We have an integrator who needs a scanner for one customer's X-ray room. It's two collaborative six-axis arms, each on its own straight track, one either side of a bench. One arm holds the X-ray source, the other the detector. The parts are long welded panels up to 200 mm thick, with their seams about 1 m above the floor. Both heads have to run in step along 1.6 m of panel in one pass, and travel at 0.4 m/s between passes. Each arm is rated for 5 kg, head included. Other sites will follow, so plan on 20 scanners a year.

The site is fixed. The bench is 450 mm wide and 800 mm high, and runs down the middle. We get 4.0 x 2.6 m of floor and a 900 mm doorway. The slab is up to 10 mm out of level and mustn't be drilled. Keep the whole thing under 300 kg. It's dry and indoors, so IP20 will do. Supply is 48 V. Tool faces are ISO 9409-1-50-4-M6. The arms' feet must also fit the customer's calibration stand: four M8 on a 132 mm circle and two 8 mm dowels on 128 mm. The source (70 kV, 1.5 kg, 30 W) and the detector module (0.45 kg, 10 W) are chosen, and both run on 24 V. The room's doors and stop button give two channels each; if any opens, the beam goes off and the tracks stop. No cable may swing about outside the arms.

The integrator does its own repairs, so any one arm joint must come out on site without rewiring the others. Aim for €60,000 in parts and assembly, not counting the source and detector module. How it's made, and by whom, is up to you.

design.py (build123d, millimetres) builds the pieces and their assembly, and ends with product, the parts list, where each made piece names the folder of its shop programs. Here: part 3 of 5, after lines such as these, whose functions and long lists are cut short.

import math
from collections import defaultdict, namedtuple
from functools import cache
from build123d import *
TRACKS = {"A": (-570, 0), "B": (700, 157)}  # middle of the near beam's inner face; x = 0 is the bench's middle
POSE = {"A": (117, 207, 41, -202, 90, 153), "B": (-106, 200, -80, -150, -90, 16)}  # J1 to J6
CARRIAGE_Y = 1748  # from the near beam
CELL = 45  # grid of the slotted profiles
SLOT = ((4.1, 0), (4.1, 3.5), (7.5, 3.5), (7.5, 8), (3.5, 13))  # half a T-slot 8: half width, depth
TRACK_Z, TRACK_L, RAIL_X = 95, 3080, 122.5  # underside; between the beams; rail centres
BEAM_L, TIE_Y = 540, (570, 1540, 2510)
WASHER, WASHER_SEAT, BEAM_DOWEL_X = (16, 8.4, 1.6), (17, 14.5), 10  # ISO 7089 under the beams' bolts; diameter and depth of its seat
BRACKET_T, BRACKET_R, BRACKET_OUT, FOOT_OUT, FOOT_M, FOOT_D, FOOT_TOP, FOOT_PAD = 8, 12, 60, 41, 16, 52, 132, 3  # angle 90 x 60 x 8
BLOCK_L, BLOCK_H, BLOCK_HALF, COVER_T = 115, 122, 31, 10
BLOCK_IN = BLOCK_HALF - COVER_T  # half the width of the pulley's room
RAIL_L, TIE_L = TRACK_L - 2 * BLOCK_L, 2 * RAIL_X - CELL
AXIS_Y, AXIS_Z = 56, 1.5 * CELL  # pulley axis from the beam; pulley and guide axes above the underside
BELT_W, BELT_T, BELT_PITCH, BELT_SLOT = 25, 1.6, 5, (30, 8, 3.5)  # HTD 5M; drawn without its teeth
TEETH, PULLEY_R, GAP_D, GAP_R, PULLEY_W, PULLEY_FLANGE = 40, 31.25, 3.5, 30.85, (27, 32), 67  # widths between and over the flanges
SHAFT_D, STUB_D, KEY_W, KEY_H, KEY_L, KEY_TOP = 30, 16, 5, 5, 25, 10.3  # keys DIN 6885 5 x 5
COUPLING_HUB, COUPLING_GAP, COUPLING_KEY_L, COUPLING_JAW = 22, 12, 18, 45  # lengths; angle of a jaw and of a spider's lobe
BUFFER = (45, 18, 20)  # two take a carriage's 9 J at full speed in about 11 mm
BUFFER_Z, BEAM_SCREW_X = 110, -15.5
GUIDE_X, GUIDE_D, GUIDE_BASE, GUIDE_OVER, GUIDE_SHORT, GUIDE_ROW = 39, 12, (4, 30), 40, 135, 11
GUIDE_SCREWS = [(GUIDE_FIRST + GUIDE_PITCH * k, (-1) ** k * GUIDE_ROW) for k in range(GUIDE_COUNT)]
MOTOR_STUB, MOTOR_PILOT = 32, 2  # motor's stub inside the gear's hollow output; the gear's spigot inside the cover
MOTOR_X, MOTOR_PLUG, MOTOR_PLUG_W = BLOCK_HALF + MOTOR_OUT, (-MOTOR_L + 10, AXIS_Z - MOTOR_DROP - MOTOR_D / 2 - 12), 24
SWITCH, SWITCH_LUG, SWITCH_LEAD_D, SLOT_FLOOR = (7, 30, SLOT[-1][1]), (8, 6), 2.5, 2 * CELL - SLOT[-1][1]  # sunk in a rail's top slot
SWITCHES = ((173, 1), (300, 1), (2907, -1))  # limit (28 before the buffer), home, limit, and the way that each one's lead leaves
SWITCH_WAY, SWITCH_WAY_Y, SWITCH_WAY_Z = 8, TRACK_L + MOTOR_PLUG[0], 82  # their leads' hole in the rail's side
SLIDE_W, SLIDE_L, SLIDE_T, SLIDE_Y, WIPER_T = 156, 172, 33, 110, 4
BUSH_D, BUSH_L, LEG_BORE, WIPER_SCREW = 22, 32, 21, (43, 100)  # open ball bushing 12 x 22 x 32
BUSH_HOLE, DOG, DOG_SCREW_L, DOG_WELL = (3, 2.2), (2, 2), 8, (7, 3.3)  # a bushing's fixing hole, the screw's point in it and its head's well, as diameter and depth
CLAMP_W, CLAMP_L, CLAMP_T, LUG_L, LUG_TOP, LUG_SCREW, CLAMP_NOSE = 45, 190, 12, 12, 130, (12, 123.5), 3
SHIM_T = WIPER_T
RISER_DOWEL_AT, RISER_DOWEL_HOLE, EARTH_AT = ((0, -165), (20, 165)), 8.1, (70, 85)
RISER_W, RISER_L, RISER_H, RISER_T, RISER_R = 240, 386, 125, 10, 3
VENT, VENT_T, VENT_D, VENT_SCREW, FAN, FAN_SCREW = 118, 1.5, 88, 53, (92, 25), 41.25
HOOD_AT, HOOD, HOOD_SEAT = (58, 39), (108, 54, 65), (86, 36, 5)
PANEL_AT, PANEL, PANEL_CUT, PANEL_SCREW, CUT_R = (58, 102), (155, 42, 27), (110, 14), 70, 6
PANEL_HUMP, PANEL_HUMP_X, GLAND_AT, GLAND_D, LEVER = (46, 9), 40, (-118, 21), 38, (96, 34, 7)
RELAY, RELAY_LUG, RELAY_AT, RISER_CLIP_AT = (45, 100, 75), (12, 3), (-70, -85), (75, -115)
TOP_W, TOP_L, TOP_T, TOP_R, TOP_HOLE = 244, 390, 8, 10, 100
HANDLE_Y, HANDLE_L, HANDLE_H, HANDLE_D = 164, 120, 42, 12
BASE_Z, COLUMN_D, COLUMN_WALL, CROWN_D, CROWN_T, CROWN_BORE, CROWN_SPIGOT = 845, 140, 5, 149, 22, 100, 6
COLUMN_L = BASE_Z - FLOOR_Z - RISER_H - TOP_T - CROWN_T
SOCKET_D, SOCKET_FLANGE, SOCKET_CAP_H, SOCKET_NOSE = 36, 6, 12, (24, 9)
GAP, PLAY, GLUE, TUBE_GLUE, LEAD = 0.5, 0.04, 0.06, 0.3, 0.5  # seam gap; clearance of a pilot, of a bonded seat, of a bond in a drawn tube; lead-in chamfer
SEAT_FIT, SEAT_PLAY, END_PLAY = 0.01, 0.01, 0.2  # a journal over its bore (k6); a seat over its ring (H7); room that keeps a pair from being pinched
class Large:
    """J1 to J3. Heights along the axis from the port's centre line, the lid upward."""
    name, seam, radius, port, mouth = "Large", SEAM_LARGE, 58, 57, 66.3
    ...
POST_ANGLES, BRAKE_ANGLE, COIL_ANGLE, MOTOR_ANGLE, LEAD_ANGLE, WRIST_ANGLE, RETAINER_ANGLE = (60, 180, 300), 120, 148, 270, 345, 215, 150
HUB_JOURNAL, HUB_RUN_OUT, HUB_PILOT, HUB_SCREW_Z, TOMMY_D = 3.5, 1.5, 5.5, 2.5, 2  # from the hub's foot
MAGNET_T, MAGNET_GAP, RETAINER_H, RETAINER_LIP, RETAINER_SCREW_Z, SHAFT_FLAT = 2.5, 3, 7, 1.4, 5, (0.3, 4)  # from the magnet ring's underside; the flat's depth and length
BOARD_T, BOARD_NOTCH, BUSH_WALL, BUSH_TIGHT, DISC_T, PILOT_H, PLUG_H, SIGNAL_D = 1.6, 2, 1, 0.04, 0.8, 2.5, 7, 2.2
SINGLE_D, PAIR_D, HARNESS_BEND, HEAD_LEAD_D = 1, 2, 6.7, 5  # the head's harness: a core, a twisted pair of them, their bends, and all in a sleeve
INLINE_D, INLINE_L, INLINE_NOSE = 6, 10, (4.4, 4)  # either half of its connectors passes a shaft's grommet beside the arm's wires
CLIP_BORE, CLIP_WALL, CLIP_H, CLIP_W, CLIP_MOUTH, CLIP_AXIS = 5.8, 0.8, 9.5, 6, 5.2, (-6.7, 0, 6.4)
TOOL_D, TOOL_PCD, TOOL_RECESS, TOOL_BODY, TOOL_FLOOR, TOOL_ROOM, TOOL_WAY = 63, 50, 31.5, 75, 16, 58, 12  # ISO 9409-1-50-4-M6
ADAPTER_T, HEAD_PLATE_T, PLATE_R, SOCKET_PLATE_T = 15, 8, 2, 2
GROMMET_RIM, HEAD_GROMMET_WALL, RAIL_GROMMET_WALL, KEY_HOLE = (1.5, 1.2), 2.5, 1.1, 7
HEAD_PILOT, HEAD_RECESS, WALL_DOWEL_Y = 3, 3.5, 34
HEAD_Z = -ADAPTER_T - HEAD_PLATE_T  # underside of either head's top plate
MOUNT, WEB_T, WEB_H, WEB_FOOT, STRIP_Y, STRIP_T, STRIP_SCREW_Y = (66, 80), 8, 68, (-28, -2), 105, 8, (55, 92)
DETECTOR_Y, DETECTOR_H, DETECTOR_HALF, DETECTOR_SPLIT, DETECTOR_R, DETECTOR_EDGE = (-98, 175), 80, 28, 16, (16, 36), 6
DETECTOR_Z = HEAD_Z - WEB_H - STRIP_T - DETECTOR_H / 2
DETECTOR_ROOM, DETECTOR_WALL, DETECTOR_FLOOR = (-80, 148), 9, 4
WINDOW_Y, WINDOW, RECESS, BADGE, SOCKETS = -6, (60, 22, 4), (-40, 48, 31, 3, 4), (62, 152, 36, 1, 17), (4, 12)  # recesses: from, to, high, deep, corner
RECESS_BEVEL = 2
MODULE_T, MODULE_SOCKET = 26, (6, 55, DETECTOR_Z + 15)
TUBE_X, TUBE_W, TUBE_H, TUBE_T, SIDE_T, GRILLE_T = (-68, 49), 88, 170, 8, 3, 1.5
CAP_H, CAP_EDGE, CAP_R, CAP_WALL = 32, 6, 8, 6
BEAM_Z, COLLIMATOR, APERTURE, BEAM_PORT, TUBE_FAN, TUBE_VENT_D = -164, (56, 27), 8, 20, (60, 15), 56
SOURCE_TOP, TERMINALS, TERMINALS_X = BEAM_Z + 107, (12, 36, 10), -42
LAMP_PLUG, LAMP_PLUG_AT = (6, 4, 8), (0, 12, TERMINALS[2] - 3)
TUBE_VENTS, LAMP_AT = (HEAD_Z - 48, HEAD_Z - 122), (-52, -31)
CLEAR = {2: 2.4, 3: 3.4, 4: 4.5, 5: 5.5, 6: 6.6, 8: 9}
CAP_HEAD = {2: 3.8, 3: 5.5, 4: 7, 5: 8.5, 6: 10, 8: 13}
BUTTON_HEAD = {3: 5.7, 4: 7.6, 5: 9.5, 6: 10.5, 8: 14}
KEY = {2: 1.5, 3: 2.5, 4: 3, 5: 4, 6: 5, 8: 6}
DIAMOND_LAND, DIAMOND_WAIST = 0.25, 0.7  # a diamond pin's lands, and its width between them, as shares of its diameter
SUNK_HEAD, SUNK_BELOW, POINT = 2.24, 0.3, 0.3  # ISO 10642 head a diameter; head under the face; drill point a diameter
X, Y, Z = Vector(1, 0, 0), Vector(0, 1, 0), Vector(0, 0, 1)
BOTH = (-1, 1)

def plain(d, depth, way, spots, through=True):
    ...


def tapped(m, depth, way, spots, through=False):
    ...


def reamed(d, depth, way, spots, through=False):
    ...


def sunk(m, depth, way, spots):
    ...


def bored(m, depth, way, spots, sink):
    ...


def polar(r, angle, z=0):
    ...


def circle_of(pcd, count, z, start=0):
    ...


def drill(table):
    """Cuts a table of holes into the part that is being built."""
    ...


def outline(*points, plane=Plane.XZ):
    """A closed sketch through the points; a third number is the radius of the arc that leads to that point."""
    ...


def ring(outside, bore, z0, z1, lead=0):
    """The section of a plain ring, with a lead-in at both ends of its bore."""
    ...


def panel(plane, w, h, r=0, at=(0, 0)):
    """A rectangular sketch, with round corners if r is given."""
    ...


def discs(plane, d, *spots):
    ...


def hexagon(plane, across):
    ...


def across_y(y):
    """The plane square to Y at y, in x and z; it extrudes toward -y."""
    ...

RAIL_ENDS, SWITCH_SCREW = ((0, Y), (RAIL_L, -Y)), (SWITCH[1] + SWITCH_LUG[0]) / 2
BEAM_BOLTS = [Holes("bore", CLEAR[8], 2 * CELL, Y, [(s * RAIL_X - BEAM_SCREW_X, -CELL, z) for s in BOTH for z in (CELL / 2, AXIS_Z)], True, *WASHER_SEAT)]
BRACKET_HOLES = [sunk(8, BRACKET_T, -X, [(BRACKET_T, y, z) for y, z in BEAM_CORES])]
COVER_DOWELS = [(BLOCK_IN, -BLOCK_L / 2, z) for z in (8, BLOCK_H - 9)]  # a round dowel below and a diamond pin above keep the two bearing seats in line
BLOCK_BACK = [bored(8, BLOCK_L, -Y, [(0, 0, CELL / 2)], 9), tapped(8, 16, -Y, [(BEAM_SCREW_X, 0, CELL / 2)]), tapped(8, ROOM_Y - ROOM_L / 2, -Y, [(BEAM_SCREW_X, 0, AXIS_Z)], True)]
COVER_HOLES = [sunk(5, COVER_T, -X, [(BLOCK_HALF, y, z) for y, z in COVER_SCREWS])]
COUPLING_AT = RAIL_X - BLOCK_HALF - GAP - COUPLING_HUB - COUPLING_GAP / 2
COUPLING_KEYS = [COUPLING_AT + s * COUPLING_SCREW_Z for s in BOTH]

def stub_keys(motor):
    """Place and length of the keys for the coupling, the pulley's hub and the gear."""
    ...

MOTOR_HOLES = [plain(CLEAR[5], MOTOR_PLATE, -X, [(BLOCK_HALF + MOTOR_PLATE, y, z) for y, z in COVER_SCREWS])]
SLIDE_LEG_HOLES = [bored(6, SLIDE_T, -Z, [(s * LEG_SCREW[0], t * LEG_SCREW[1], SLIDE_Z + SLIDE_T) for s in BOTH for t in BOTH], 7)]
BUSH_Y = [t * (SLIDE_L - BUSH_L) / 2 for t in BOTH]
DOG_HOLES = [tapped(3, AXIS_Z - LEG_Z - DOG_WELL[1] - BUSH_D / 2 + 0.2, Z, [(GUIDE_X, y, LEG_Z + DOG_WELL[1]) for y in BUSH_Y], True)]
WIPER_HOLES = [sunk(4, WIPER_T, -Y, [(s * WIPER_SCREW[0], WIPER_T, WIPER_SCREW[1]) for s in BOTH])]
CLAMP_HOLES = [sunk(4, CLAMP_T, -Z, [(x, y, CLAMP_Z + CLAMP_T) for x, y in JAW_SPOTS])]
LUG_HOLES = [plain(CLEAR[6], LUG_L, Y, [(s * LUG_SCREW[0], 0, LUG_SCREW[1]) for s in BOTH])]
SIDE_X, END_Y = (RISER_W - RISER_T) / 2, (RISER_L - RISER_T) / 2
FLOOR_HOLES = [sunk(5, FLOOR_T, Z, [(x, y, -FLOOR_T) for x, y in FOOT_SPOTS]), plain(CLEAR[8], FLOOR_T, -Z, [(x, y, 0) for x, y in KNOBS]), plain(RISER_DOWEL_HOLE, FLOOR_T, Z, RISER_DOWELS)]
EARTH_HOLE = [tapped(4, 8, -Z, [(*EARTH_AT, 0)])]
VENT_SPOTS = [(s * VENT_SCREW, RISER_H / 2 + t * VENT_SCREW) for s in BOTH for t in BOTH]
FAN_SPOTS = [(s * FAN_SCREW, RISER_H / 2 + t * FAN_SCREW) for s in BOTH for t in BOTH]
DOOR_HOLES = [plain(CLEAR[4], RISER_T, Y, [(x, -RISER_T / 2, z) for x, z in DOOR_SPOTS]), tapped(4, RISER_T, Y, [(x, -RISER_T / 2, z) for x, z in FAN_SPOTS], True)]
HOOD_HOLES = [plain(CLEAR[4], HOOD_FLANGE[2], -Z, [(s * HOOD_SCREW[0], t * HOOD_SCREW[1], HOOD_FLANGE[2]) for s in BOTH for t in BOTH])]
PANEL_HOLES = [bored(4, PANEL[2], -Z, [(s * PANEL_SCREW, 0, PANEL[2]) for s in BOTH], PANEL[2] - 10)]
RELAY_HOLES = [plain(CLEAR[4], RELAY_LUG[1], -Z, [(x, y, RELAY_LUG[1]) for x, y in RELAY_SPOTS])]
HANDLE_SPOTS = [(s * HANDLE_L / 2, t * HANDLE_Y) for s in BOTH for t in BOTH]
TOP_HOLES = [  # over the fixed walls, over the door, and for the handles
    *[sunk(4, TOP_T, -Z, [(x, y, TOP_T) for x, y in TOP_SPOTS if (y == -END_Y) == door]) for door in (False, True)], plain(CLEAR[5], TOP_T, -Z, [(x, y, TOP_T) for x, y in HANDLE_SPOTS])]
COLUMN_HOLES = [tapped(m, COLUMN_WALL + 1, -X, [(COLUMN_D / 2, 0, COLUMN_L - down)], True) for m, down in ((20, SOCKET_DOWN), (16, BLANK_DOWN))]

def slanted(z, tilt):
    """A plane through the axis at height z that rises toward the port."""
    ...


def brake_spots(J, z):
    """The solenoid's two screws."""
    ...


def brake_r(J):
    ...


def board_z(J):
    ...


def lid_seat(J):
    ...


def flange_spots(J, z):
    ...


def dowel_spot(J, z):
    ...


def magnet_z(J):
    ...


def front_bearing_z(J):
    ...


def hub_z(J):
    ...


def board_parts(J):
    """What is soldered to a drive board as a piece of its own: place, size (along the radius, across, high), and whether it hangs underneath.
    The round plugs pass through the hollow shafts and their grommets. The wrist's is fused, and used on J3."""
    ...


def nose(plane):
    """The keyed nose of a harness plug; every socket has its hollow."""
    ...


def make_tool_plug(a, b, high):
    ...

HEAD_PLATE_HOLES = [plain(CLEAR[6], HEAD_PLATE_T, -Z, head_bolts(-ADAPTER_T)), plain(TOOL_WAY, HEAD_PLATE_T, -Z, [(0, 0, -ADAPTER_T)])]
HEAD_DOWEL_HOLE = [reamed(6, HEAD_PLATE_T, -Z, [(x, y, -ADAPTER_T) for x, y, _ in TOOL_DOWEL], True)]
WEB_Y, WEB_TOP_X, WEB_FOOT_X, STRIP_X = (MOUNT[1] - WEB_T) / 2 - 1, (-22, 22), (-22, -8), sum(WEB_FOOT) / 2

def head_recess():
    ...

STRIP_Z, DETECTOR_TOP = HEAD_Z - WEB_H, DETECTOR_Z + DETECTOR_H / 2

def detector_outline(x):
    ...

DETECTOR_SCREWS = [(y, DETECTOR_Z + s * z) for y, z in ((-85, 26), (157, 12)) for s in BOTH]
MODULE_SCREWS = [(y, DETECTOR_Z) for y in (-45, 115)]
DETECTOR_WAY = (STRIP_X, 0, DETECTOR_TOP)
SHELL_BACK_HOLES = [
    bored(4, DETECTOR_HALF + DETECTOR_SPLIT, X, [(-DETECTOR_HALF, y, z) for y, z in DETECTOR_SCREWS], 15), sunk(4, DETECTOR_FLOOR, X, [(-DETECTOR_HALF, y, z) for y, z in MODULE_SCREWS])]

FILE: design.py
SHELL_EDGE_HOLES = [
    tapped(5, DETECTOR_WALL, -Z, [(STRIP_X, y, DETECTOR_TOP) for y in STRIP_SCREW_Y], True), tapped(TOOL_WAY, DETECTOR_WALL, -Z, [DETECTOR_WAY], True),
    tapped(12, DETECTOR_ROOM[0] - DETECTOR_Y[0], Y, [(SOCKETS[0], DETECTOR_Y[0], DETECTOR_Z + s * SOCKETS[1]) for s in BOTH], True)]


def detector_room():
    a, b = DETECTOR_ROOM
    return panel(Plane.YZ.offset(DETECTOR_FLOOR - DETECTOR_HALF), b - a, DETECTOR_H - 2 * DETECTOR_WALL, 14, ((a + b) / 2, DETECTOR_Z))


@cache
def make_detector_shell():
    with BuildPart() as shell:
        extrude(detector_outline(-DETECTOR_HALF), DETECTOR_HALF + DETECTOR_SPLIT)
        fillet(shell.edges().group_by(Axis.X)[0], DETECTOR_EDGE)
        extrude(detector_room(), DETECTOR_H, mode=Mode.SUBTRACT)
        drill(SHELL_BACK_HOLES + SHELL_EDGE_HOLES)
    return shell.part


FRONT_HOLES = [tapped(4, 7, X, [(DETECTOR_SPLIT, y, z) for y, z in DETECTOR_SCREWS])]


@cache
def make_detector_front():
    face = Plane.YZ.offset(DETECTOR_HALF)
    with BuildPart() as front:
        extrude(detector_outline(DETECTOR_SPLIT), DETECTOR_HALF - DETECTOR_SPLIT)
        fillet(front.edges().group_by(Axis.X)[-1], DETECTOR_EDGE)
        for a, b, h, deep, r in (RECESS, BADGE):
            extrude(panel(face, b - a, h, r, ((a + b) / 2, DETECTOR_Z)), -deep, mode=Mode.SUBTRACT)
        chamfer(front.faces().sort_by(Axis.X)[-1].inner_wires().sort_by(Axis.Y)[0].edges(), RECESS_BEVEL)
        extrude(panel(face, *WINDOW, (WINDOW_Y, DETECTOR_Z)), -DETECTOR_HALF, mode=Mode.SUBTRACT)
        drill(FRONT_HOLES)
    return front.part


@cache
def make_detector_window():
    with BuildPart() as window:
        extrude(panel(Plane.XY, WINDOW[0] + 7, WINDOW[1] + 8, 4), 0.5)
    return window.part


@cache
def make_socket_plate():
    with BuildPart() as plate:
        extrude(panel(Plane.XY, 36, 48, 4), SOCKET_PLATE_T)
        extrude(discs(Plane.XY, 12.3, *[(SOCKETS[0] + 4, s * SOCKETS[1]) for s in BOTH]), SOCKET_PLATE_T, mode=Mode.SUBTRACT)
    return plate.part


MODULE_HOLES = [tapped(4, 10, X, [(DETECTOR_FLOOR - DETECTOR_HALF, y, z) for y, z in MODULE_SCREWS])]


@cache
def make_detector_module():
    """Readout electronics in their can, with the sensor behind the window and a socket toward the front"""
    back, socket = Plane.YZ.offset(DETECTOR_FLOOR - DETECTOR_HALF), Plane(MODULE_SOCKET, X, -Y)
    with BuildPart() as module:
        extrude(panel(back, 190, 46, 3, (40, DETECTOR_Z - 4)), MODULE_T)
        extrude(panel(socket, 8, 8), -12)
        extrude(nose(socket), -INLINE_NOSE[1], mode=Mode.SUBTRACT)
        extrude(panel(back, WINDOW[0] + 12, WINDOW[1] - 6, 1, (WINDOW_Y, DETECTOR_Z)), 38)
        drill(MODULE_HOLES)
    return module.part


WALL_X = (TUBE_X[0] + TUBE_T / 2, TUBE_X[1] - GRILLE_T - TUBE_T / 2)  # front and back wall
WALL_HALF, WALL_END_Y, TUBE_FOOT = TUBE_W / 2 - SIDE_T, (-24, 24), HEAD_Z - TUBE_H
WALL_Z, GRILLE_SPOTS = (HEAD_Z - 24, HEAD_Z - TUBE_H / 2, TUBE_FOOT + 24), [(s * 32, HEAD_Z - TUBE_H / 2 + t * 74) for s in BOTH for t in BOTH]
WALL_ENDS = [(x + 0.5 * s, y) for s, x in zip((1, -1), WALL_X) for y in WALL_END_Y]
TUBE_TOP_HOLES = HEAD_PLATE_HOLES + [tapped(8, HEAD_PLATE_T, -Z, [(*LAMP_AT, -ADAPTER_T)], True), bored(3, HEAD_PLATE_T, -Z, [(x, y, -ADAPTER_T) for x, y in WALL_ENDS], 3.3)]
WALL_DOWELS = [(WALL_X[0], s * WALL_DOWEL_Y, HEAD_Z) for s in BOTH]  # aim the wall that carries the source
TOP_DOWEL_HOLES, WALL_DOWEL_HOLES = [reamed(3, 5, Z, WALL_DOWELS)], [reamed(3, 4.5, -Z, WALL_DOWELS)]


def tube_outline(z, r):
    return panel(Plane.XY.offset(z), TUBE_X[1] - TUBE_X[0], TUBE_W, r, (sum(TUBE_X) / 2, 0))


@cache
def make_tube_top():
    """Stays on the arm; the rest of the head comes off it in one piece, by four screws from above."""
    with BuildPart() as plate:
        extrude(tube_outline(HEAD_Z, PLATE_R), HEAD_PLATE_T)
        extrude(head_recess(), -HEAD_RECESS, mode=Mode.SUBTRACT)
        drill(TUBE_TOP_HOLES + HEAD_DOWEL_HOLE + TOP_DOWEL_HOLES)
    return plate.part


def wall_holes(back):
    x, inward = WALL_X[back], 1 - 2 * back
    ends = [tapped(3, 10, way, [(x + 0.5 * inward, y, z) for y in WALL_END_Y]) for way, z in ((-Z, HEAD_Z), (Z, TUBE_FOOT))]
    return ends + [tapped(3, 8, -s * Y, [(x, s * WALL_HALF, z) for z in WALL_Z]) for s in BOTH]


SOURCE_SPOTS = [(s * 20, z) for s in BOTH for z in (BEAM_Z + 45, BEAM_Z + 95)]
COLLIMATOR_SPOTS = [(y, BEAM_Z + z) for y, z, _ in circle_of(42, 3, 0, 90)]
FRONT_WALL_HOLES = wall_holes(0) + WALL_DOWEL_HOLES + [sunk(4, TUBE_T, X, [(TUBE_X[0], y, z) for y, z in SOURCE_SPOTS]), tapped(4, TUBE_T, X, [(TUBE_X[0], y, z) for y, z in COLLIMATOR_SPOTS], True)]
TUBE_FAN_SPOTS = [(s * 25, TUBE_VENTS[1] + t * 25) for s in BOTH for t in BOTH]
BACK_WALL_HOLES = wall_holes(1) + [tapped(m, TUBE_T, -X, [(TUBE_X[1] - GRILLE_T, y, z) for y, z in spots], True) for m, spots in ((6, GRILLE_SPOTS), (4, TUBE_FAN_SPOTS))]


@cache
def make_tube_wall(back):
    plane = Plane.YZ.offset(WALL_X[back])
    with BuildPart() as wall:
        extrude(panel(plane, 2 * WALL_HALF, TUBE_H, at=(0, HEAD_Z - TUBE_H / 2)), TUBE_T / 2, both=True)
        extrude(discs(plane, TUBE_VENT_D, *[(0, z) for z in TUBE_VENTS]) if back else discs(plane, BEAM_PORT, (0, BEAM_Z)), TUBE_T, both=True, mode=Mode.SUBTRACT)
        drill(BACK_WALL_HOLES if back else FRONT_WALL_HOLES)
    return wall.part


@cache
def make_tube_grille():
    with BuildPart() as grille:
        with BuildSketch(Plane.YZ):
            with Locations((0, HEAD_Z - TUBE_H / 2)):
                RectangleRounded(TUBE_W, TUBE_H, 1)
                with GridLocations(7, 7, 8, 21):
                    Circle(2.2, mode=Mode.SUBTRACT)
            with Locations(*GRILLE_SPOTS):
                Circle(CLEAR[6] / 2, mode=Mode.SUBTRACT)
        extrude(amount=GRILLE_T)
    return grille.part


SIDE_SPOTS, SIDE_CHANNEL = [(x, z) for x in WALL_X for z in WALL_Z], (-48, 18, 1.2)
TUBE_SIDE_HOLES = [plain(CLEAR[3], SIDE_T, Y, [(x, -TUBE_W / 2, z) for x, z in SIDE_SPOTS])]


def side_outline():
    a, b = TUBE_X[0], TUBE_X[1] - GRILLE_T
    return panel(across_y(-WALL_HALF), b - a, TUBE_H, at=((a + b) / 2, HEAD_Z - TUBE_H / 2))


@cache
def make_tube_side():
    """For the -y side; turned over, it closes the other."""
    x, w, deep = SIDE_CHANNEL
    with BuildPart() as side:
        extrude(side_outline(), SIDE_T)
        extrude(panel(across_y(-TUBE_W / 2), w, TUBE_H, at=(x, HEAD_Z - TUBE_H / 2)), -deep, mode=Mode.SUBTRACT)
        drill(TUBE_SIDE_HOLES)
    return side.part


CAP_HOLES = [bored(3, CAP_H, Z, [(x, y, TUBE_FOOT - CAP_H) for x, y in WALL_ENDS], 14)]


def cap_hollow():
    """Lightens the cap"""
    return panel(Plane.XY.offset(TUBE_FOOT), WALL_X[1] - WALL_X[0] - 2 * CAP_WALL, TUBE_W - 2 * CAP_WALL, 9, (sum(WALL_X) / 2, 0))


@cache
def make_tube_cap():
    with BuildPart() as cap:
        extrude(tube_outline(TUBE_FOOT, CAP_R), -CAP_H)
        chamfer(cap.edges().group_by(Axis.Z)[0], CAP_EDGE)
        extrude(cap_hollow(), CAP_WALL - CAP_H, mode=Mode.SUBTRACT)
        drill(CAP_HOLES)
    return cap.part


COLLIMATOR_HOLES = [bored(4, COLLIMATOR[1], -Z, circle_of(42, 3, COLLIMATOR[1], 90), 13)]


def collimator_section():
    r, h = COLLIMATOR[0] / 2, COLLIMATOR[1]
    pilot, way = (BEAM_PORT - 0.3) / 2, APERTURE / 2
    return outline((way, -3), (pilot - LEAD, -3), (pilot, LEAD - 3), (pilot, 0), (r, 0), (r, h - 2), (r - 2, h), (3 * way, h), (way, 2))


@cache
def make_collimator():
    with BuildPart() as collimator:
        revolve(collimator_section(), Axis.Z)
        drill(COLLIMATOR_HOLES)
    return collimator.part


SOURCE_HOLES = [tapped(4, 10, X, [(TUBE_X[0] + TUBE_T, y, z) for y, z in SOURCE_SPOTS])]


@cache
def make_xray_source():
    """Tube and high-voltage supply in one shielded block, with cooling fins toward the fan"""
    front, middle = TUBE_X[0] + TUBE_T, SOURCE_TOP - 65
    with BuildPart() as source:
        extrude(panel(Plane.YZ.offset(front), 62, 130, 5, (0, middle)), 54)
        with BuildSketch(Plane.YZ.offset(front + 54)):
            with Locations((0, middle)):
                with GridLocations(8, 0, 7, 1):
                    Rectangle(2, 120)
        extrude(amount=20)
        extrude(discs(Plane.YZ.offset(front), 14, (0, BEAM_Z)), 6, mode=Mode.SUBTRACT)
        drill(SOURCE_HOLES)
    return source.part


SOURCE_SOCKET = Plane((TERMINALS[0] / 2, 0, TERMINALS[2] / 2), Y, X)


@cache
def make_source_terminals():
    """A keyed socket for 24 V, earth, the enable loop and data, another for the warning lamp, and the fan's terminals."""
    with BuildPart() as block:
        extrude(panel(Plane.XY, *TERMINALS[:2], 1), TERMINALS[2])
        extrude(nose(SOURCE_SOCKET), -INLINE_NOSE[1], mode=Mode.SUBTRACT)
        add(Pos(LAMP_PLUG_AT) * make_tool_plug(*LAMP_PLUG), mode=Mode.SUBTRACT)
    return block.part

# ================================================================== standard parts
@cache
def make_screw(standard, m, length):
    """The face that bears on the work is z = 0; on a countersunk screw or a set screw, its top."""
    r, tip, brim = m / 2, 0.12 * m, BUTTON_HEAD.get(m, 0) / 2
    head, key, top = {
        "ISO4762": ([(r, 0), (CAP_HEAD[m] / 2, 0), (CAP_HEAD[m] / 2, 0.9 * m), (CAP_HEAD[m] / 2 - 0.1 * m, m), (0, m)], KEY[m], m),
        "ISO7380": ([(r, 0), (brim, 0), (brim, 0.08 * m), (0.4 * m, 0.55 * m, -1.1 * m), (0, 0.55 * m)], 0.63 * m, 0.55 * m),
        "ISO4026": ([(r, -tip), (r - tip, 0), (0, 0)], r, 0),
        "ISO10642": ([(r, r - SUNK_HEAD * r), (SUNK_HEAD * r, 0), (0, 0)], 0.63 * m, 0)}[standard]
    with BuildPart() as screw:
        revolve(outline((0, -length), (r - tip, -length), (r, tip - length), *head), Axis.Z)
        extrude(hexagon(Plane.XY.offset(top), key), -0.4 * m, mode=Mode.SUBTRACT)
    return screw.part


@cache
def make_dog_screw():
    """M3 with a socket head and a long dog point, ISO 4753."""
    d, length = DOG
    with BuildPart() as screw:
        add(make_screw(CAP, 3, DOG_SCREW_L - length))
        extrude(discs(Plane.XY.offset(-DOG_SCREW_L), d), length)
    return screw.part


@cache
def make_sleeve(outside, bore, length):
    with BuildPart() as sleeve:
        revolve(ring(outside, bore, 0, length), Axis.Z)
    return sleeve.part


@cache
def make_dowel(d, length):
    with BuildPart() as dowel:
        extrude(discs(Plane.XY, d), length)
        chamfer(dowel.edges().filter_by(GeomType.CIRCLE), 0.1 * d)
    return dowel.part


@cache
def make_diamond_pin(d, length, shank):
    """Its round shank is pressed in. Its head bears only on two lands, along y, so the hole that it enters may lie 0.08 off along x"""
    r, head, tip, land = d / 2, (d - PLAY) / 2, 0.1 * d, DIAMOND_LAND * d / 2
    crest = math.sqrt(head ** 2 - land ** 2)
    with BuildPart() as pin:
        revolve(outline((0, 0), (r - tip, 0), (r, tip), (r, shank), (head, shank), (head, length - LEAD), (head - LEAD, length), (0, length)), Axis.Z)
        with BuildSketch(Plane.XY.offset(shank)):
            with PolarLocations(0, 2):
                Polygon((land, crest), (DIAMOND_WAIST * r, 0), (land, -crest), (r, -r), (r, r), align=None)
        extrude(amount=length - shank, mode=Mode.SUBTRACT)
    return pin.part


@cache
def make_foot_nut():
    with BuildPart() as nut:
        extrude(hexagon(Plane.XY, 24), 8)
        revolve(outline((FOOT_M / 2, 0), (12, 0), (14, 1.5), (14, 6.5), (12, 8), (FOOT_M / 2, 8)), Axis.Z, mode=Mode.INTERSECT)
    return nut.part


# ================================================================== putting it together
places, bodies = defaultdict(list), defaultdict(list, frame=[])
joins, joints, stops, couples, drives, cables, tools = [], [], [], [], [], [], []
SCREW_NAMES = {"ISO4762": "Cap screw", "ISO7380": "Button screw", "ISO10642": "Sunk screw", "ISO4026": "Set screw"}
CAP, BUTTON, SUNK, SET = SCREW_NAMES
HERE = Location()


def point(at, spot=(0, 0, 0)):
    return [round(v, 4) for v in (at * Pos(spot)).position]


def heading(at, way):
    return [round(v, 7) for v in (at * Pos(Vector(way).normalized())).position - at.position]


def facing(spot, way, x_dir=None):
    return Plane(spot, x_dir=x_dir, z_dir=way).location


class Bench:
    """One group of the order of assembly: it places copies in its frame, on its body, and notes the way they come in."""

    def __init__(self, name, at, body):
        self.name, self.at, self.body, self.steps = name, at, body, []

    def place(self, piece, at=HERE, body=None):
        places[piece].append(self.at * at)
        copy = f"{piece}-{len(places[piece])}"
        bodies[body or self.body].append(copy)
        return copy

    def step(self, copies, way=None, travel=20):
        self.steps.append({"put": copies, **({"from": heading(self.at, way), "travel": travel} if way else {})})

    def put(self, piece, at=HERE, way=None, travel=20, body=None, join=None):
        copy = self.place(piece, at, body)
        self.step([copy], way, travel)
        if join:
            joins.append([copy, *join])
        return copy

    def put_all(self, piece, spots, way, travel=20, body=None):
        copies = [self.place(piece, at, body) for at in spots]
        self.step(copies, way, travel)
        return copies

    def pin_pair(self, size, spots, way, seat, at=HERE, body=None):
        """A round dowel and a diamond pin, pressed into one piece; the diamond's lands lie square to the line between them."""
        for kind, spot in zip(("Dowel", "Diamond pin"), spots):
            self.put(f"{kind} {size}", at * facing(spot, way, spots[1] - spots[0]), Vector(heading(at, way)), body=body, join=(seat, "press"))

    def wind(self, piece, at, how, body=None):
        copy = self.place(piece, at, body)
        self.steps.append({"put": [copy], "in_place": how})
        return copy

    def screw(self, standard, m, length, holes, at=HERE, body=None, well=0):
        """A screw in each hole of a table that lies at the place given, at the foot of a well if there is one."""
        for h in holes:
            deep = SUNK_BELOW if h.kind == "sink" else h.sink
            spots = [at * facing(Vector(spot) + h.way.normalized() * deep, -h.way) for spot in h.spots]
            self.put_all(f"{SCREW_NAMES[standard]} M{m}x{length}", spots, Vector(heading(at, -h.way)), length + deep + well + 3, body)

    def take(self, group, way=None, travel=20):
        self.steps.append({"group": group.name, "steps": group.steps})
        self.step(["@" + group.name], way, travel)

    def bearing(self, J, at, way, travel, inner_body, outer_body):
        rings = [self.place(f"Bearing {J.bearing} {half}", at, body) for half, body in (("inner", inner_body), ("outer", outer_body))]
        self.step(rings, way, travel)
        return rings

    def plug(self, socket, at, travel=8, body=None):
        """A harness plug, pushed home until it latches."""
        return self.put("Harness plug", at, Vector(heading(at, Z)), travel, body, (socket, "press"))


def heads(way, spots):
    """Where screw heads bear on a face."""
    return [plain(0, 0, way, spots)]


def hinge(name, on, moves, at, axis=Z, **more):
    joints.append({"name": name, "type": "hinge", "on": on, "moves": moves, "at": point(at), "axis": heading(at, axis), **more})


def cable(d, finish, route):
    cables.append({"d": d, "finish": finish, "through": [[body, point(at, spot), heading(at, way)] for body, at, spot, way in route]})


def reverse(route):
    return [(body, at, spot, -Vector(way)) for body, at, spot, way in route[::-1]]


CORES = {"24 V": "brown rubber", "0 V": "#20306a rubber", "earth": "#9ab820 rubber", "enable out": "#6a3d9a rubber", "enable back": "#6a3d9a rubber"}
HEAD_CORES = {"A": list(CORES)[:3], "B": list(CORES)}


def core_spots(s):
    """Where a station's single cores lie round its Ethernet pair."""
    return dict(zip(HEAD_CORES[s], circle_of(PAIR_D + SINGLE_D + 0.1, len(CORES), 0)))


def harness(s, route):
    """One length of a head's harness: its loose cores, side by side along the route."""
    ways = [Vector(heading(at, way)) for _, at, _, way in route]
    sides = [Plane((0, 0, 0), z_dir=ways[0]).x_dir]
    for a, b in zip(ways, ways[1:]):
        sides.append(sides[-1] - (a + b) * sides[-1].dot(b) / (1 + a.dot(b)))
    frames = [(body, facing(point(at, spot), way, side)) for (body, at, spot, _), way, side in zip(route, ways, sides)]
    cable(PAIR_D, "blue rubber", [(body, at, (0, 0, 0), Z) for body, at in frames])
    for core, spot in core_spots(s).items():
        cable(SINGLE_D, CORES[core], [(body, at, spot, Z) for body, at in frames])


# ------------------------------------------------------------------ track
def build_slide(s, at, outward, floating):
    """A slide; its belt clamp will point away from the carriage's middle."""
    slide = Bench(f"slide {len(places['Slide plate']) + 1}", at * Rot(0, 0, 90 - 90 * outward), f"carriage {s}")
    slide.put("Slide plate")
    for side in BOTH:
        leg = Bench(f"{slide.name} leg {side}", slide.at * Rot(0, 0, 90 - 90 * side), slide.body)
        leg.put("Floating leg" if floating else "Slide leg")
        leg.put("Bushing spacer", Pos(GUIDE_X, 0, AXIS_Z), Y, SLIDE_L - BUSH_L + 3)
        for t, y in zip(BOTH, BUSH_Y):
            leg.put("Ball bushing", Pos(GUIDE_X, y, AXIS_Z) * Rot(0 if floating else 180, 0, 0), t * Y, BUSH_L + 3)
        if floating:
            leg.put_all("Dog screw", [facing(spot, -Z) for spot in DOG_HOLES[0].spots], -Z)
        else:
            leg.screw(SET, 4, 8, heads(Z, [(GUIDE_X, y, AXIS_Z - (BUSH_D - PLAY) / 2 - 8) for y in BUSH_Y]), well=2)
        slide.take(leg, -Z)
    slide.screw(CAP, 6, 40, SLIDE_LEG_HOLES)
    for t in BOTH:
        end = Rot(0, 0, 90 - 90 * t) * Pos(0, SLIDE_L / 2, 0)
        slide.put("Wiper", end, t * Y)
        slide.screw(SUNK, 4, 12, WIPER_HOLES, end)
    return slide


def clamp_belt(bench, slide, piece):
    """The belt's end lies in its jaw: the clamp is screwed down on it, drawn up to its shim, and tightened with a feeler gauge between jaw and rail."""
    end = bench.at.inverse() * slide.at * Pos(0, SLIDE_L / 2, 0)
    root, out = end * Pos(0, SHIM_T, 0), Vector(heading(end, Y))
    bench.put("Tension shim", end, out, body=slide.body)
    clamp = bench.put(piece, root, Z, 30, slide.body)
    bench.screw(SUNK, 4, 20, CLAMP_HOLES, root, slide.body)
    bench.screw(CAP, 6, 30, heads(-Y, [(x, LUG_L, z) for x, _, z in LUG_HOLES[0].spots]), root, slide.body)
    return clamp


def build_end_block(name, at, turning, driven=False):
    """A block with its pulley. The cover's screws of the driven one also hold the motor."""
    block = Bench(name, at, "frame")
    case = block.put("End block")
    axis = facing((0, -AXIS_Y, AXIS_Z), X, Z)
    wheel = Bench(f"{name} pulley", at, turning)
    hub = wheel.put("Pulley hub", axis)
    wheel.put("Pulley key", axis * Rot(0, 0, 180), -Z)
    pulley = wheel.put("Pulley", axis, X, 55, join=(hub, "press"))
    rings = [wheel.bearing(Large, axis * Pos(0, 0, z), t * X, 15, turning, "frame") for t, z in ((-1, -BLOCK_IN - Large.bearing_w), (1, BLOCK_IN))]
    block.take(wheel, X, 70)
    block.pin_pair("6x12", [Vector(spot) - X * 6 for spot in COVER_DOWELS], X, case)
    block.put("Block cover", way=X)
    joins.extend([inner, hub, "press"] for inner, _ in rings)
    if not driven:
        block.screw(SUNK, 5, 20, COVER_HOLES)
    block.put("Dowel 6x16", facing((0, 8 - BLOCK_L, AXIS_Z), -Y), -Y, join=(case, "press"))
    block.put("Dowel 8x16", facing((BEAM_DOWEL_X, -9, AXIS_Z), Y), Y, join=(case, "press"))
    return block, pulley, block.put("Buffer", facing((0, -BLOCK_L, BUFFER_Z), -Y, X), -Y)


def fit_switches(track, rail):
    """Their leads lie in the top slot, leave through the rail's side behind the motor, and end at its connector."""
    at, bend, side = Pos(RAIL_X, 0, 0), 3.3 * SWITCH_LEAD_D, CELL / 2 + GROMMET_RIM[1]
    low, laid = MOTOR_PLUG[1] + 4.5, SLOT_FLOOR + SWITCH_LEAD_D / 2 + 0.1
    track.put("Rail grommet", at * facing((CELL / 2, SWITCH_WAY_Y, SWITCH_WAY_Z), -X), X, join=(rail, "press"))
    for k, (y, t) in zip((-1, 0, 1), SWITCHES):
        seat = at * Pos(0, y, SLOT_FLOOR) * Rot(0, 0, 90 - 90 * t)
        track.put("Track switch", seat, Z)
        track.screw(CAP, 3, 12, heads(-Z, [(0, -SWITCH_SCREW, SWITCH_LUG[1])]), seat, well=SWITCH[2])
        along, up, _ = polar(0.6 * SWITCH_LEAD_D, 90 - 120 * k)
        out, z, down, lane = SWITCH_WAY_Y + along, SWITCH_WAY_Z + up, SWITCH_WAY_Y + 3 * k, -1.5 - 3 * k
        past_home = [((SLOT[2][0] - 2, SWITCHES[1][0] + s * SWITCH[1], SWITCH_WAY_Z + 2), Y) for s in BOTH]
        on_the_floor = [((lane, end, laid), Y) for end in (SWITCHES[1][0] + 100, out - 160 - 100 * k)]
        route = [
            ((0, y + t * SWITCH[1] / 2, z), t * Y), *past_home * (k < 0), *on_the_floor * (k < 1), ((0, out - t * bend, z), t * Y), ((bend, out, z), X), ((side, out, z), X),
            ((side + bend, down, z - bend), -Z), ((side + bend, down, low + bend), -Z), ((side + 2 * bend, down, low), X), ((MOTOR_X - MOTOR_PLUG_W / 2, down, low), X)]
        cable(SWITCH_LEAD_D, "black rubber", [("frame", track.at * at, spot, way) for spot, way in route])


def couple_stub(drive, axis, t):
    """A coupling on one end of the cross shaft, and in it the stub that drives that side's pulley. A set screw bears on each key."""
    end = axis * Rot(90 - 90 * t, 0, 0)
    middle = end * Pos(0, 0, COUPLING_AT)
    drive.put("Coupling key", end * Pos(0, 0, COUPLING_KEYS[0]), Z)
    drive.step([drive.place("Coupling spider", middle), *[drive.place("Coupling hub", middle * Rot(flip, 0, 0)) for flip in (0, 180)]], t * X, COUPLING_HUB + 5)
    stub = Bench(f"{drive.name} stub {t}", drive.at * end, drive.body)
    stub.put("Motor stub" if t > 0 else "Pulley stub")
    stub.put("Coupling key", Pos(0, 0, COUPLING_KEYS[1]), X)
    stub.put_all("Key", [Pos(0, 0, z) for z, _ in stub_keys(t > 0)[1:]], X)
    drive.take(stub, t * X, COUPLING_HUB + 5)
    drive.screw(SET, 4, 5, heads(-X, [(SHAFT_D / 2, 0, z) for z in COUPLING_KEYS]), end)


def build_track(s):
    track = Bench(f"track {s}", Pos(*TRACKS[s], TRACK_Z), "frame")
    carriage, shaft_body, rails = f"carriage {s}", f"cross shaft {s}", [t * RAIL_X for t in BOTH]
    slides = {}
    for x in rails:
        rail = Bench(f"rail {s} {x}", track.at * Pos(x, BLOCK_L, 0), "frame")
        profile = rail.put("Rail")
        for t in BOTH:
            rail.put("Short guide" if x > 0 and t > 0 else "Guide", Pos(0, 0, AXIS_Z) * Rot(0, 90 - 90 * t, 0), t * X)
            rail.screw(BUTTON, 4, 10, heads(-t * X, [(t * (CELL / 2 + GUIDE_BASE[0]), y, AXIS_Z + t * z) for y, z in GUIDE_SCREWS]))
        for t in (1, -1):
            y = CARRIAGE_Y + t * SLIDE_Y
            slides[x, t] = build_slide(s, track.at * Pos(x, y, 0), t, x < 0)
            rail.take(slides[x, t], -Y, y + SLIDE_Y)
        if x < 0:
            track.take(rail)
            for y in TIE_Y[::-1]:  # the heads of the ties' screws slide along the rails' inner slots
                tie = Bench(f"tie {s} {y}", track.at * Pos(0, y, CELL / 2), "frame")
                tie.put("Cross tie")
                for t in BOTH:
                    tie.screw(BUTTON, 8, 20, heads(-t * X, [(t * (TIE_L / 2 + SLOT[1][1]), 0, 0)]))
                track.take(tie, -Y, y)
        else:
            track.take(rail, Y, RAIL_L)
    fit_switches(track, profile)

    far_at = [Pos(x, TRACK_L, 0) for x in rails]
    drive = Bench(f"drive end {s}", track.at, shaft_body)
    axis = facing((0, TRACK_L - AXIS_Y, AXIS_Z), X, Z)
    drive.put("Cross shaft", axis)
    driven, buffers = [], []
    for t, at in zip(BOTH, far_at):
        couple_stub(drive, axis, t)
        block, pulley, buffer = build_end_block(f"drive block {s} {t}", track.at * at, shaft_body, t > 0)
        drive.take(block, t * X, 110)
        driven.append(pulley), buffers.append(buffer)
    motor = [drive.place("Track motor", far_at[1], "frame"), drive.place("Track motor output", axis)]
    drive.step(motor, X, MOTOR_STUB + 10)
    drive.screw(BUTTON, 5, 25, MOTOR_HOLES, far_at[1], "frame")
    track.take(drive, Y, 260)
    hinge(shaft_body, "frame", shaft_body, track.at * axis)
    near_at = [Pos(x, 0, 0) * Rot(0, 0, 180) for x in rails]
    belts, clamps = [], {}
    for k, at in enumerate(near_at):
        idler = f"idler {s}{k + 1}"
        block, pulley, buffer = build_end_block(f"idler block {s} {k}", track.at * at, idler)
        track.take(block, -Y, 60)
        hinge(idler, "frame", idler, track.at * at * Pos(0, -AXIS_Y, AXIS_Z), -X)
        track.put_all("Clamp jaw", [track.at.inverse() * slides[rails[k], t].at * Pos(0, SLIDE_L / 2 + SHIM_T, 0) for t in BOTH], Z, body=carriage)
        belts.append(track.wind("Belt", Pos(rails[k], TRACK_L / 2, AXIS_Z), "threaded"))
        clamps.update({(rails[k], t): clamp_belt(track, slides[rails[k], t], piece) for t, piece in zip(BOTH, ("Belt clamp", "Far belt clamp"))})
        couples.append({"follows": idler, "drive": shaft_body, "between": [pulley, driven[k]], "belt": belts[k]})
        buffers.append(buffer)
    for at in far_at + near_at:
        track.screw(CAP, 8, 130, BLOCK_BACK[:1], at)
    for t, at in ((-1, Pos(0, -CELL, 0)), (1, Pos(0, TRACK_L + CELL, 0) * Rot(0, 0, 180))):
        beam = Bench(f"beam {s} {t}", track.at * at, "frame")
        beam.put("End beam")
        for side in BOTH:
            end = Rot(0, 0, 90 - 90 * side) * Pos(BEAM_L / 2, 0, 0)
            beam.put("Foot bracket", end, side * X)
            beam.screw(SUNK, 8, 25, BRACKET_HOLES, end)
            foot = Bench(f"{beam.name} foot {side}", beam.at * end * Pos(FOOT_OUT, 0, 0), "frame")
            foot.step([foot.place(piece, Pos(0, 0, -TRACK_Z)) for piece in ("Levelling foot", "Foot pad")])
            foot.put("Foot nut", Pos(0, 0, -8), Z, 50)
            beam.take(foot, -Z, 45)
            beam.put("Foot nut", end * Pos(FOOT_OUT, 0, BRACKET_T), Z, 35)
        track.take(beam, t * Y)
        seats = [Vector(spot) + Y * WASHER_SEAT[1] for spot in BEAM_BOLTS[0].spots]
        track.put_all("Washer", [at * facing(seat, -Y) for seat in seats], t * Y)
        track.screw(CAP, 8, 90, heads(Y, [seat - Y * WASHER[2] for seat in seats]), at, well=WASHER_SEAT[1])

    reach = SLIDE_Y + SLIDE_L / 2 + SHIM_T + CLAMP_L + BLOCK_L + BUFFER[2]
    travel = [reach - CARRIAGE_Y, TRACK_L - reach - CARRIAGE_Y]
    joints.append({"name": f"track {s}", "type": "slide", "on": "frame", "moves": carriage, "at": point(track.at, (0, CARRIAGE_Y, AXIS_Z)), "axis": [0, 1, 0], "range": travel})
    stops.extend({"joint": f"track {s}", "at": end, "between": [clamps[rails[0], t], buffer]} for end, t, buffer in zip(travel, BOTH, (buffers[2], buffers[0])))
    couples.append({"follows": shaft_body, "drive": f"track {s}", "ratio": -360 / (TEETH * BELT_PITCH), "between": [driven[1], clamps[rails[1], 1]], "belt": belts[1]})
    # 1.27 N m at 3000 rpm through 20:1 at 85 %, on a pitch radius of 31.8; three times that at the peak.
    drives.append({"joint": f"track {s}", "by": motor, "rated": 680, "peak": 2000, "speed": 500, "brake": True})
    return track


# ------------------------------------------------------------------ riser and pedestal
def build_riser_end(s, at, door):
    name = "Riser door" if door else "Riser end"
    end = Bench(f"{name} {s}", at * Rot(0, 0, 0 if door else 180) * Pos(0, -END_Y, 0), f"carriage {s}")
    end.put(name)
    end.put("Vent grille", facing((0, -RISER_T / 2, RISER_H / 2), -Y, X), -Y)
    end.screw(BUTTON, 3, 8, heads(Y, [(x, -RISER_T / 2 - VENT_T, z) for x, z in VENT_SPOTS]))
    if door:
        end.put("Riser fan", facing((0, RISER_T / 2, RISER_H / 2), Y, X), Y)
        end.screw(CAP, 4, 30, heads(-Y, [(x, RISER_T / 2 + FAN[1], z) for x, z in FAN_SPOTS]))
    return end


RISER_SOCKET = Pos(*RISER_CLIP_AT, 0) * facing(CLIP_AXIS, -Y, Z)


def wire_riser(s, at, socket):
    """From the two connectors to the fan, the earth screw, the column's socket and the harness. The source's 24 V and enable loop go by way of the safety relay."""
    body, inside, (hood_y, hood_z), (panel_y, panel_z) = f"carriage {s}", RISER_W / 2 - RISER_T - 6, HOOD_AT, PANEL_AT
    relay_x, relay_y = RELAY_AT[0] + RELAY[0] / 2, RELAY_AT[1]

    def lead(d, finish, *route):
        cable(d, finish, [(body, at, spot, way) for spot, way in route])

    def to_socket(spot):
        return [(point(RISER_SOCKET, Vector(spot) * fan - Z * (INLINE_L + back)), -Y) for back, fan in ((30, 3), (0, 1))]

    lead(5, "blue rubber", ((inside, panel_y + 14, panel_z), -X), ((20, 0, RISER_H + 40), Z), ((20, 0, socket.Z - 40), Z), ((socket.X - 10, 0, socket.Z), X))
    lead(PAIR_D, "blue rubber", ((inside, panel_y - 40, panel_z), -X), ((75, 5, 60), -Y - Z * 3), (point(RISER_SOCKET, (0, 0, -75)), -Y), *to_socket((0, 0, 0)))
    for dz, finish in ((0, "red rubber"), (3, "black rubber")):
        lead(1.6, finish, ((inside, hood_y - 25, hood_z + dz), -X), ((42, -60, 40 + dz), -Y), ((42, RISER_T + FAN[1] - RISER_L / 2, RISER_H / 2 - 22 + dz), -Y))
    lead(3, CORES["earth"], ((inside, EARTH_AT[1], hood_z - 8), -X), ((*EARTH_AT, 2.2), -Z))
    starts = {"24 V": ((inside, hood_y - 24, hood_z - 10), -X), "0 V": ((inside, hood_y - 16, hood_z - 10), -X), "earth": ((EARTH_AT[0], EARTH_AT[1] - 3.4, 0.7), -Y)}
    if s == "B":
        inputs = ((1.6, CORES["24 V"]), (1.6, CORES["0 V"]), (4, "yellow rubber"), (4, "yellow rubber"), (4, "grey rubber"))
        for k, (d, finish) in enumerate(inputs):
            lead(d, finish, ((inside, hood_y + 8 * k, hood_z + 10), -X), ((relay_x, relay_y + 10 * k, RELAY[2] - 15), -X))
        starts |= {core: ((relay_x, relay_y + 20 + 10 * k, 20), X) for k, core in enumerate(("enable back", "enable out", "24 V"))}
    for core, spot in core_spots(s).items():
        lead(SINGLE_D, CORES[core], starts[core], *to_socket(spot))


def build_pedestal(s, at):
    unit = Bench(f"pedestal {s}", at, f"carriage {s}")
    top = Pos(0, 0, RISER_H)
    weldment = Bench(f"column {s}", at * top * Pos(0, 0, TOP_T), unit.body)
    plate = weldment.put("Top plate", Pos(0, 0, -TOP_T))
    column = weldment.put("Column", way=Z, join=(plate, "weld"))  # TIG fillet welds
    for angle in range(45, 360, 90):
        gusset = weldment.put("Gusset", Rot(0, 0, angle) * Pos(COLUMN_D / 2, 0, 0), Vector(polar(1, angle)), join=(column, "weld"))
        joins.append([gusset, plate, "weld"])
    weldment.put("Column flange", Pos(0, 0, COLUMN_L + CROWN_T), Z, join=(column, "weld"))
    unit.take(weldment)
    unit.put_all("Handle", [top * Pos(0, t * HANDLE_Y, TOP_T) for t in BOTH], Z)
    unit.screw(CAP, 5, 16, heads(Z, [(x, y, 0) for x, y in HANDLE_SPOTS]), top)
    socket = Vector(COLUMN_HOLES[0].spots[0]) + Z * (RISER_H + TOP_T)
    unit.put("Head socket", facing(socket, X), X)
    unit.put("Socket cap", facing(socket + X * SOCKET_FLANGE, X), X)
    unit.put("Blanking plug", top * facing(Vector(COLUMN_HOLES[1].spots[0]) + Z * TOP_T, X), X)
    unit.put("Riser side", Pos(-SIDE_X, 0, 0), -Z)
    unit.put("Riser connector side", Pos(SIDE_X, 0, 0), -Z)
    unit.take(build_riser_end(s, at, False), Y, 45)
    unit.screw(SUNK, 4, 16, TOP_HOLES[:1], top)
    unit.put("Membrane gland", facing((RISER_W / 2, *GLAND_AT), X), X)
    for names, spot, length, holes in ((["Data panel"], PANEL_AT, 16, PANEL_HOLES), (["Heavy connector", "Locking lever"], HOOD_AT, 12, HOOD_HOLES)):
        wall = facing((RISER_W / 2, *spot), X, Y)
        housing = [unit.place(name, wall) for name in names]
        unit.step(housing, X, 25)
        unit.screw(CAP, 4, length, holes, wall)
    unit.put("Connector hood", wall, X, join=(housing[0], "press"))  # plugged on, and locked by the lever
    floor = Bench(f"riser floor {s}", at, unit.body)
    floor.put("Riser floor")
    floor.screw(BUTTON, 4, 6, EARTH_HOLE)
    post = floor.put("Standoff M3x10", Pos(*RISER_CLIP_AT, 0), Z)
    clip = floor.put("Harness clip", Pos(*RISER_CLIP_AT, 0), Z, join=(post, "clamp"))
    outlet = floor.put("Harness socket", RISER_SOCKET, Y, join=(clip, "clamp"))
    if s == "B":
        floor.put("Safety relay", way=Z)
        floor.screw(BUTTON, 4, 10, RELAY_HOLES, well=RELAY[2])
    unit.take(floor, -Z, RELAY[2] + 10)
    unit.screw(SUNK, 5, 20, FLOOR_HOLES[:1])
    wire_riser(s, at, socket)
    return unit, outlet


def close_riser(s, bench, at, outlet):
    """The arm's harness hangs down the column, and is plugged in behind the door."""
    body = f"carriage {s}"
    bench.plug(outlet, at * RISER_SOCKET, 90, body)
    bench.take(build_riser_end(s, at, True), Vector(heading(at, -Y)), 45)
    bench.screw(SUNK, 4, 16, TOP_HOLES[1:2], at * Pos(0, 0, RISER_H), body)
    bench.screw(BUTTON, 4, 20, DOOR_HOLES[:1], at * Pos(0, -END_Y, 0), body)

# ------------------------------------------------------------------ arm
class Module(Bench):
    """A joint, built aside. at: its housing; out: its output, which is turned against the housing by the joint's angle."""

    def __init__(self, s, number, housing, at, out, body, out_body):
        super().__init__(f"J{number} {s}", at * Pos(0, 0, -housing.drop), body)
        J, N = housing.size, housing.size.name
        self.housing, self.size, self.top, self.out, self.out_body = housing, J, at, out * Pos(0, 0, -housing.drop), out_body
        rotor_body, star_body, pin_body = (f"J{number} {name} {s}" for name in ("rotor", "brake star", "brake pin"))
        turned, far = self.at.inverse() * self.out, 2 * J.radius
        case = self.put(housing.name, Pos(0, 0, housing.drop))
        stator = self.put(f"{N} stator", way=-Z, travel=far, join=(case, "glue"))

        spindle = Bench(f"{self.name} spindle", self.at, rotor_body)
        shaft = spindle.put(f"{N} motor shaft")
        rotor = spindle.put(f"{N} rotor", way=-Z, travel=J.radius, join=(shaft, "glue"))
        front, rear = (spindle.bearing(J, Pos(0, 0, z), way, 30, rotor_body, body) for z, way in ((front_bearing_z(J), -Z), (J.bulkhead[0], Z)))
        shield = spindle.put(f"{N} end shield", way=-Z, travel=30, body=body)
        generator = spindle.put(f"{N} wave generator", way=-Z, join=(shaft, "press"))
        spindle.put(f"{N} shaft seal", way=-Z, join=(generator, "press"))
        self.take(spindle, -Z, far)
        joins.extend([[front[0], shaft, "press"], [rear[0], shaft, "press"], [shield, case, "glue"]])

        gear = [self.place(f"{N} reducer case"), self.place(f"{N} reducer output", turned, out_body)]
        self.step(gear, -Z, J.radius)
        self.screw(CAP, *J.case_screw, heads(Z, circle_of(J.case_pcd, J.case_count, J.case[0], 180 / J.case_count)), well=8)
        output = Bench(f"{self.name} output", self.out, out_body)
        flange = output.put(f"{N} output flange")
        pin = Vector(dowel_spot(J, J.face - J.dowel[1] / 2)[0])  # pressed in on the bench; the pilot centres the flange, and the pin only clocks it
        output.put("Diamond pin {}x{}".format(*J.dowel), facing(pin, Z, (pin.X, pin.Y, 0)), Z, join=(flange, "press"))
        flat = Rot(0, 0, RETAINER_ANGLE)  # toward the low side of the rim, where a key reaches the retainer's screw
        hollow = output.put(f"{N} hollow shaft", turned.inverse() * flat, Z, join=(flange, "glue"))
        output.put(f"{N} shaft grommet", Pos(0, 0, J.face - J.web), -Z, join=(hollow, "press"))
        self.take(output, -Z, 2.2 * J.radius + 10)
        self.screw(CAP, *J.flange_screw, heads(Z, flange_spots(J, J.face - J.web)), turned, out_body, 10)

        _, star, spring = (self.put(f"{N} {name}", way=Z, travel=J.radius, body=on) for name, on in (("friction ring", rotor_body), ("brake star", star_body), ("disc spring", rotor_body)))
        hub = self.put(f"{N} encoder hub", way=Z, travel=J.radius, body=rotor_body)
        self.screw(SET, 3, 3, heads(-X, [((J.journal + SEAT_FIT) / 2 + 3, 0, hub_z(J) + HUB_SCREW_Z)]), body=rotor_body, well=3)
        brake = Rot(0, 0, BRAKE_ANGLE)
        solenoid = [self.place(f"{N} solenoid", brake), self.place(f"{N} brake pin", brake, pin_body)]
        self.step(solenoid, Z, J.radius)
        self.screw(CAP, *J.solenoid_screw, heads(-Z, brake_spots(J, J.bulkhead[1] + 1.5)), well=J.radius)
        self.put(f"{N} code disc", way=Z, travel=J.radius, body=rotor_body, join=(hub, "glue"))

        self.put_all(f"Standoff M3x{J.posts[0]}", [Pos(polar(J.post_r, a, J.bulkhead[1])) for a in POST_ANGLES], Z, J.radius)
        electronics = Bench(f"{self.name} board", self.at, body)
        board = electronics.put(f"{N} drive board", Pos(0, 0, board_z(J)))
        electronics.put(f"{N} shaft bush", way=-Z, join=(board, "press"))
        for which, (*_, under) in board_parts(J).items():
            electronics.put(f"{N} {which}", way=-Z if under else Z, join=(board, "solder"))
        self.take(electronics, Z, J.radius)
        posts = self.put_all(f"Standoff M3x{J.posts[1] + housing.drop}", [Pos(polar(J.post_r, a, board_z(J) + BOARD_T)) for a in POST_ANGLES], Z, 30)
        clip_at = Rot(0, 0, POST_ANGLES[0]) * Pos(J.post_r, 0, board_z(J) + BOARD_T)
        self.clip = self.put("Harness clip", clip_at, Z, 30, join=(posts[0], "clamp"))
        self.connector = self.at * clip_at * facing(CLIP_AXIS, -Y if number < 3 else Y, Z)  # the socket is on the supply's side
        target = Bench(f"{self.name} encoder ring", self.at * flat, out_body)
        retainer = target.put(f"{N} cable retainer")
        target.put(f"{N} magnet ring", way=-Z, join=(retainer, "glue"))
        self.take(target, Z, 30)
        self.screw(SET, 3, 3, heads(-X, [(J.hollow[0] / 2 - SHAFT_FLAT[0] + 3, 0, magnet_z(J) + RETAINER_SCREW_Z)]), flat, out_body, 2)
        self.feed = "wrist plug" if number == 3 else "shaft plug"
        self.case = case

        name, carried = f"J{number} {s}", number < 3  # J1 and J2 stand on their outputs, and their housings turn
        straight = (180 - POSE[s][2] + 180) % 360 - 180
        # The controller holds the elbow to 160 from straight, and keeps the links off the pedestal. The others turn 360 either way from their zero, here from the pose
        hinge(name, *((out_body, body) if carried else (body, out_body)), self.at, range=[straight - 160, straight + 160] if number == 3 else [-360, 360])
        hinge(rotor_body, body, rotor_body, self.at)
        hinge(star_body, rotor_body, star_body, self.at * Pos(0, 0, J.star_z), holds_by=[spring, star])
        couples.append({"follows": rotor_body, "drive": name, "ratio": 101 if carried else -101, "between": [generator, gear[1]], "unit": True})
        drives.append({"joint": name, "by": [stator, rotor], "rated": J.rated, "peak": J.peak, "speed": 180, "brake": True})
        joints.append({"name": pin_body, "type": "slide", "on": body, "moves": pin_body, "at": point(self.at * brake, (brake_r(J), 0, J.star_z + J.star_t / 2)), "axis": heading(self.at * brake, -X), "range": [0, J.stroke], "holds_by": "load"})
        stops.extend({"joint": pin_body, "at": end, "between": solenoid} for end in (0, J.stroke))

        # Both leads come up beside the board, and are plugged in from above.
        parts, top = board_parts(J), board_z(J) + BOARD_T
        plug_top = top + parts["motor plug"][2][2]
        route = [
            (polar(J.lead_r, LEAD_ANGLE, J.stack[1] + J.winding), Z), (polar(J.lead_r + 0.7 * J.lead_d, LEAD_ANGLE, J.bulkhead[1]), polar(0.7, LEAD_ANGLE, 1)),
            ((J.board_flat + 0.8 * J.lead_d, -2.7 * J.lead_d, top), (0.1, -0.2, 1)),
            ((0.55 * J.board_flat, -0.66 * J.motor_plug_r, plug_top + 3.3 * J.lead_d), (-1, -0.6, 0)), (polar(J.motor_plug_r, MOTOR_ANGLE, plug_top), -Z)]
        cable(J.lead_d, "black rubber", [(body, self.at, spot, way) for spot, way in route])
        (length, width, high), (r, _, size, _), edge = J.solenoid, parts["brake plug"], J.board_r - BOARD_NOTCH / 4
        route = (((edge, 0, board_z(J)), Z), ((edge, 0, top + size[2]), Z), (((edge + r) / 2, 0, top + size[2] + (edge - r) / 2), -X), ((r, 0, top + size[2]), -Z))
        coil = (body, self.at * brake, (brake_r(J) + 0.7 * length, width / 2, J.bulkhead[1] + high - 2.5), Y)
        cable(1.2, "yellow rubber", [coil, *[(body, self.at * Rot(0, 0, COIL_ANGLE), spot, way) for spot, way in route]])

    def close(self, bench):
        """The head's harness is joined and pressed into its clip; then gasket, lid and its screws."""
        J, top = self.size, bench.at.inverse() * self.top
        up = Vector(heading(top, Z))
        pair = Bench(f"{self.name} connector", self.connector, self.body)
        socket = pair.put("Harness socket", join=(self.clip, "clamp"))
        pair.plug(socket, HERE)
        bench.take(pair, up, 30)
        bench.put(f"{J.name} lid gasket", top * slanted(J.rim, J.slope).location, up, 45, self.body)
        bench.put(f"{J.name} lid", top, up, 45, self.body)
        bench.screw(BUTTON, 3, 8, heads(-Z, [polar(J.post_r, a, lid_seat(J) + 2) for a in POST_ANGLES]), top, self.body, 35)

    def lane(self, x, y, turn=0):
        """Down the hollow shaft, where a lead has room to twist."""
        J = self.size
        top, end, start = board_z(J) + BOARD_T + PLUG_H, J.face - J.web, board_parts(J)[self.feed][1] - 180
        twist = (Plane(self.at.inverse() * self.out).x_dir.get_signed_angle(X, -Z) + turn - start + 180) % 360 - 180
        return [(self.body if k < 3 else self.out_body, self.at * Rot(0, 0, start + twist * k / 4), (x, y, top + (end - top) * k / 4), -Z) for k in range(5)]

    def down_the_shaft(self, y, turn=0):
        """A wire from its plug, over the retainer and down its lane."""
        J, lane = self.size, self.lane(self.size.lanes[0], y, turn)
        (_, at, (x, _, top), _), half = lane[0], (J.socket_x + J.lanes[0]) / 2
        return [(self.body, at, (-J.socket_x, y, top), Z), (self.body, at, (x - half, y, top + half), X), *lane]

    def out_of_the_port(self, y):
        J, bend, z = self.size, 3.8 * self.size.wire_d, -self.size.lanes[0]
        top, half = board_z(J) + BOARD_T + PLUG_H - self.housing.drop, (J.wire_x - J.socket_x) / 2
        route = (((J.socket_x, y, top), Z), ((J.socket_x + half, y, top + half), X), ((J.wire_x, y, top), -Z), ((J.wire_x, y, z + bend), -Z), ((J.wire_x + bend, y, z), X))
        return [(self.body, self.top, spot, way) for spot, way in route]

    def over_the_board(self, route):
        """A route from the middle of the board's top, with x toward the harness clip."""
        return [(self.body, self.at * Pos(0, 0, board_z(self.size) + BOARD_T) * Rot(0, 0, POST_ANGLES[0]), spot, way) for spot, way in route]

    def shaft_to_clip(self, turn=0):
        """The head's harness: up its own lane of the shaft, and to the clip in a loop that gives what twisting takes up."""
        J, lane, bend = self.size, reverse(self.lane(self.size.lanes[1], 0, turn)), HARNESS_BEND
        r, z, high = J.post_r + CLIP_AXIS[0], CLIP_AXIS[2], MAGNET_GAP + RETAINER_H - 1
        mouth = Vector(polar(J.lanes[1], board_parts(J)[self.feed][1] - 180 - POST_ANGLES[0], high))
        out, swing = Vector(polar(1, 65)), 0.35 * r
        return lane[:-1] + self.over_the_board([(mouth, Z), (mouth + (out + Z) * bend, out), ((r - swing, INLINE_L + 1.1 * swing, z + 3), X - Z * 0.6), ((r, INLINE_L, z), -Y)])

    def clip_to_port(self, tube=False):
        """From the clip down past the board's flat, and out of the port under the arm's wires."""
        J, bend = self.size, HARNESS_BEND
        r, z, low = J.post_r + CLIP_AXIS[0], CLIP_AXIS[2], -J.lanes[1]
        y = -math.sqrt(J.wire_x ** 2 - r ** 2)
        foot = Vector(r, y, low).rotate(Axis.Z, POST_ANGLES[0])
        inward = Vector(12, -foot.Y).normalized()
        port = [(foot + Z * bend, -Z), (foot + inward * bend, inward)] + [((self.housing.tip + 10, 0, low), X)] * tube
        return self.over_the_board([((r, -INLINE_L, z), -Y), ((r, y + bend, z), -Y), ((r, y, z - bend), -Z)]) + [(self.body, self.top, spot, way) for spot, way in port]
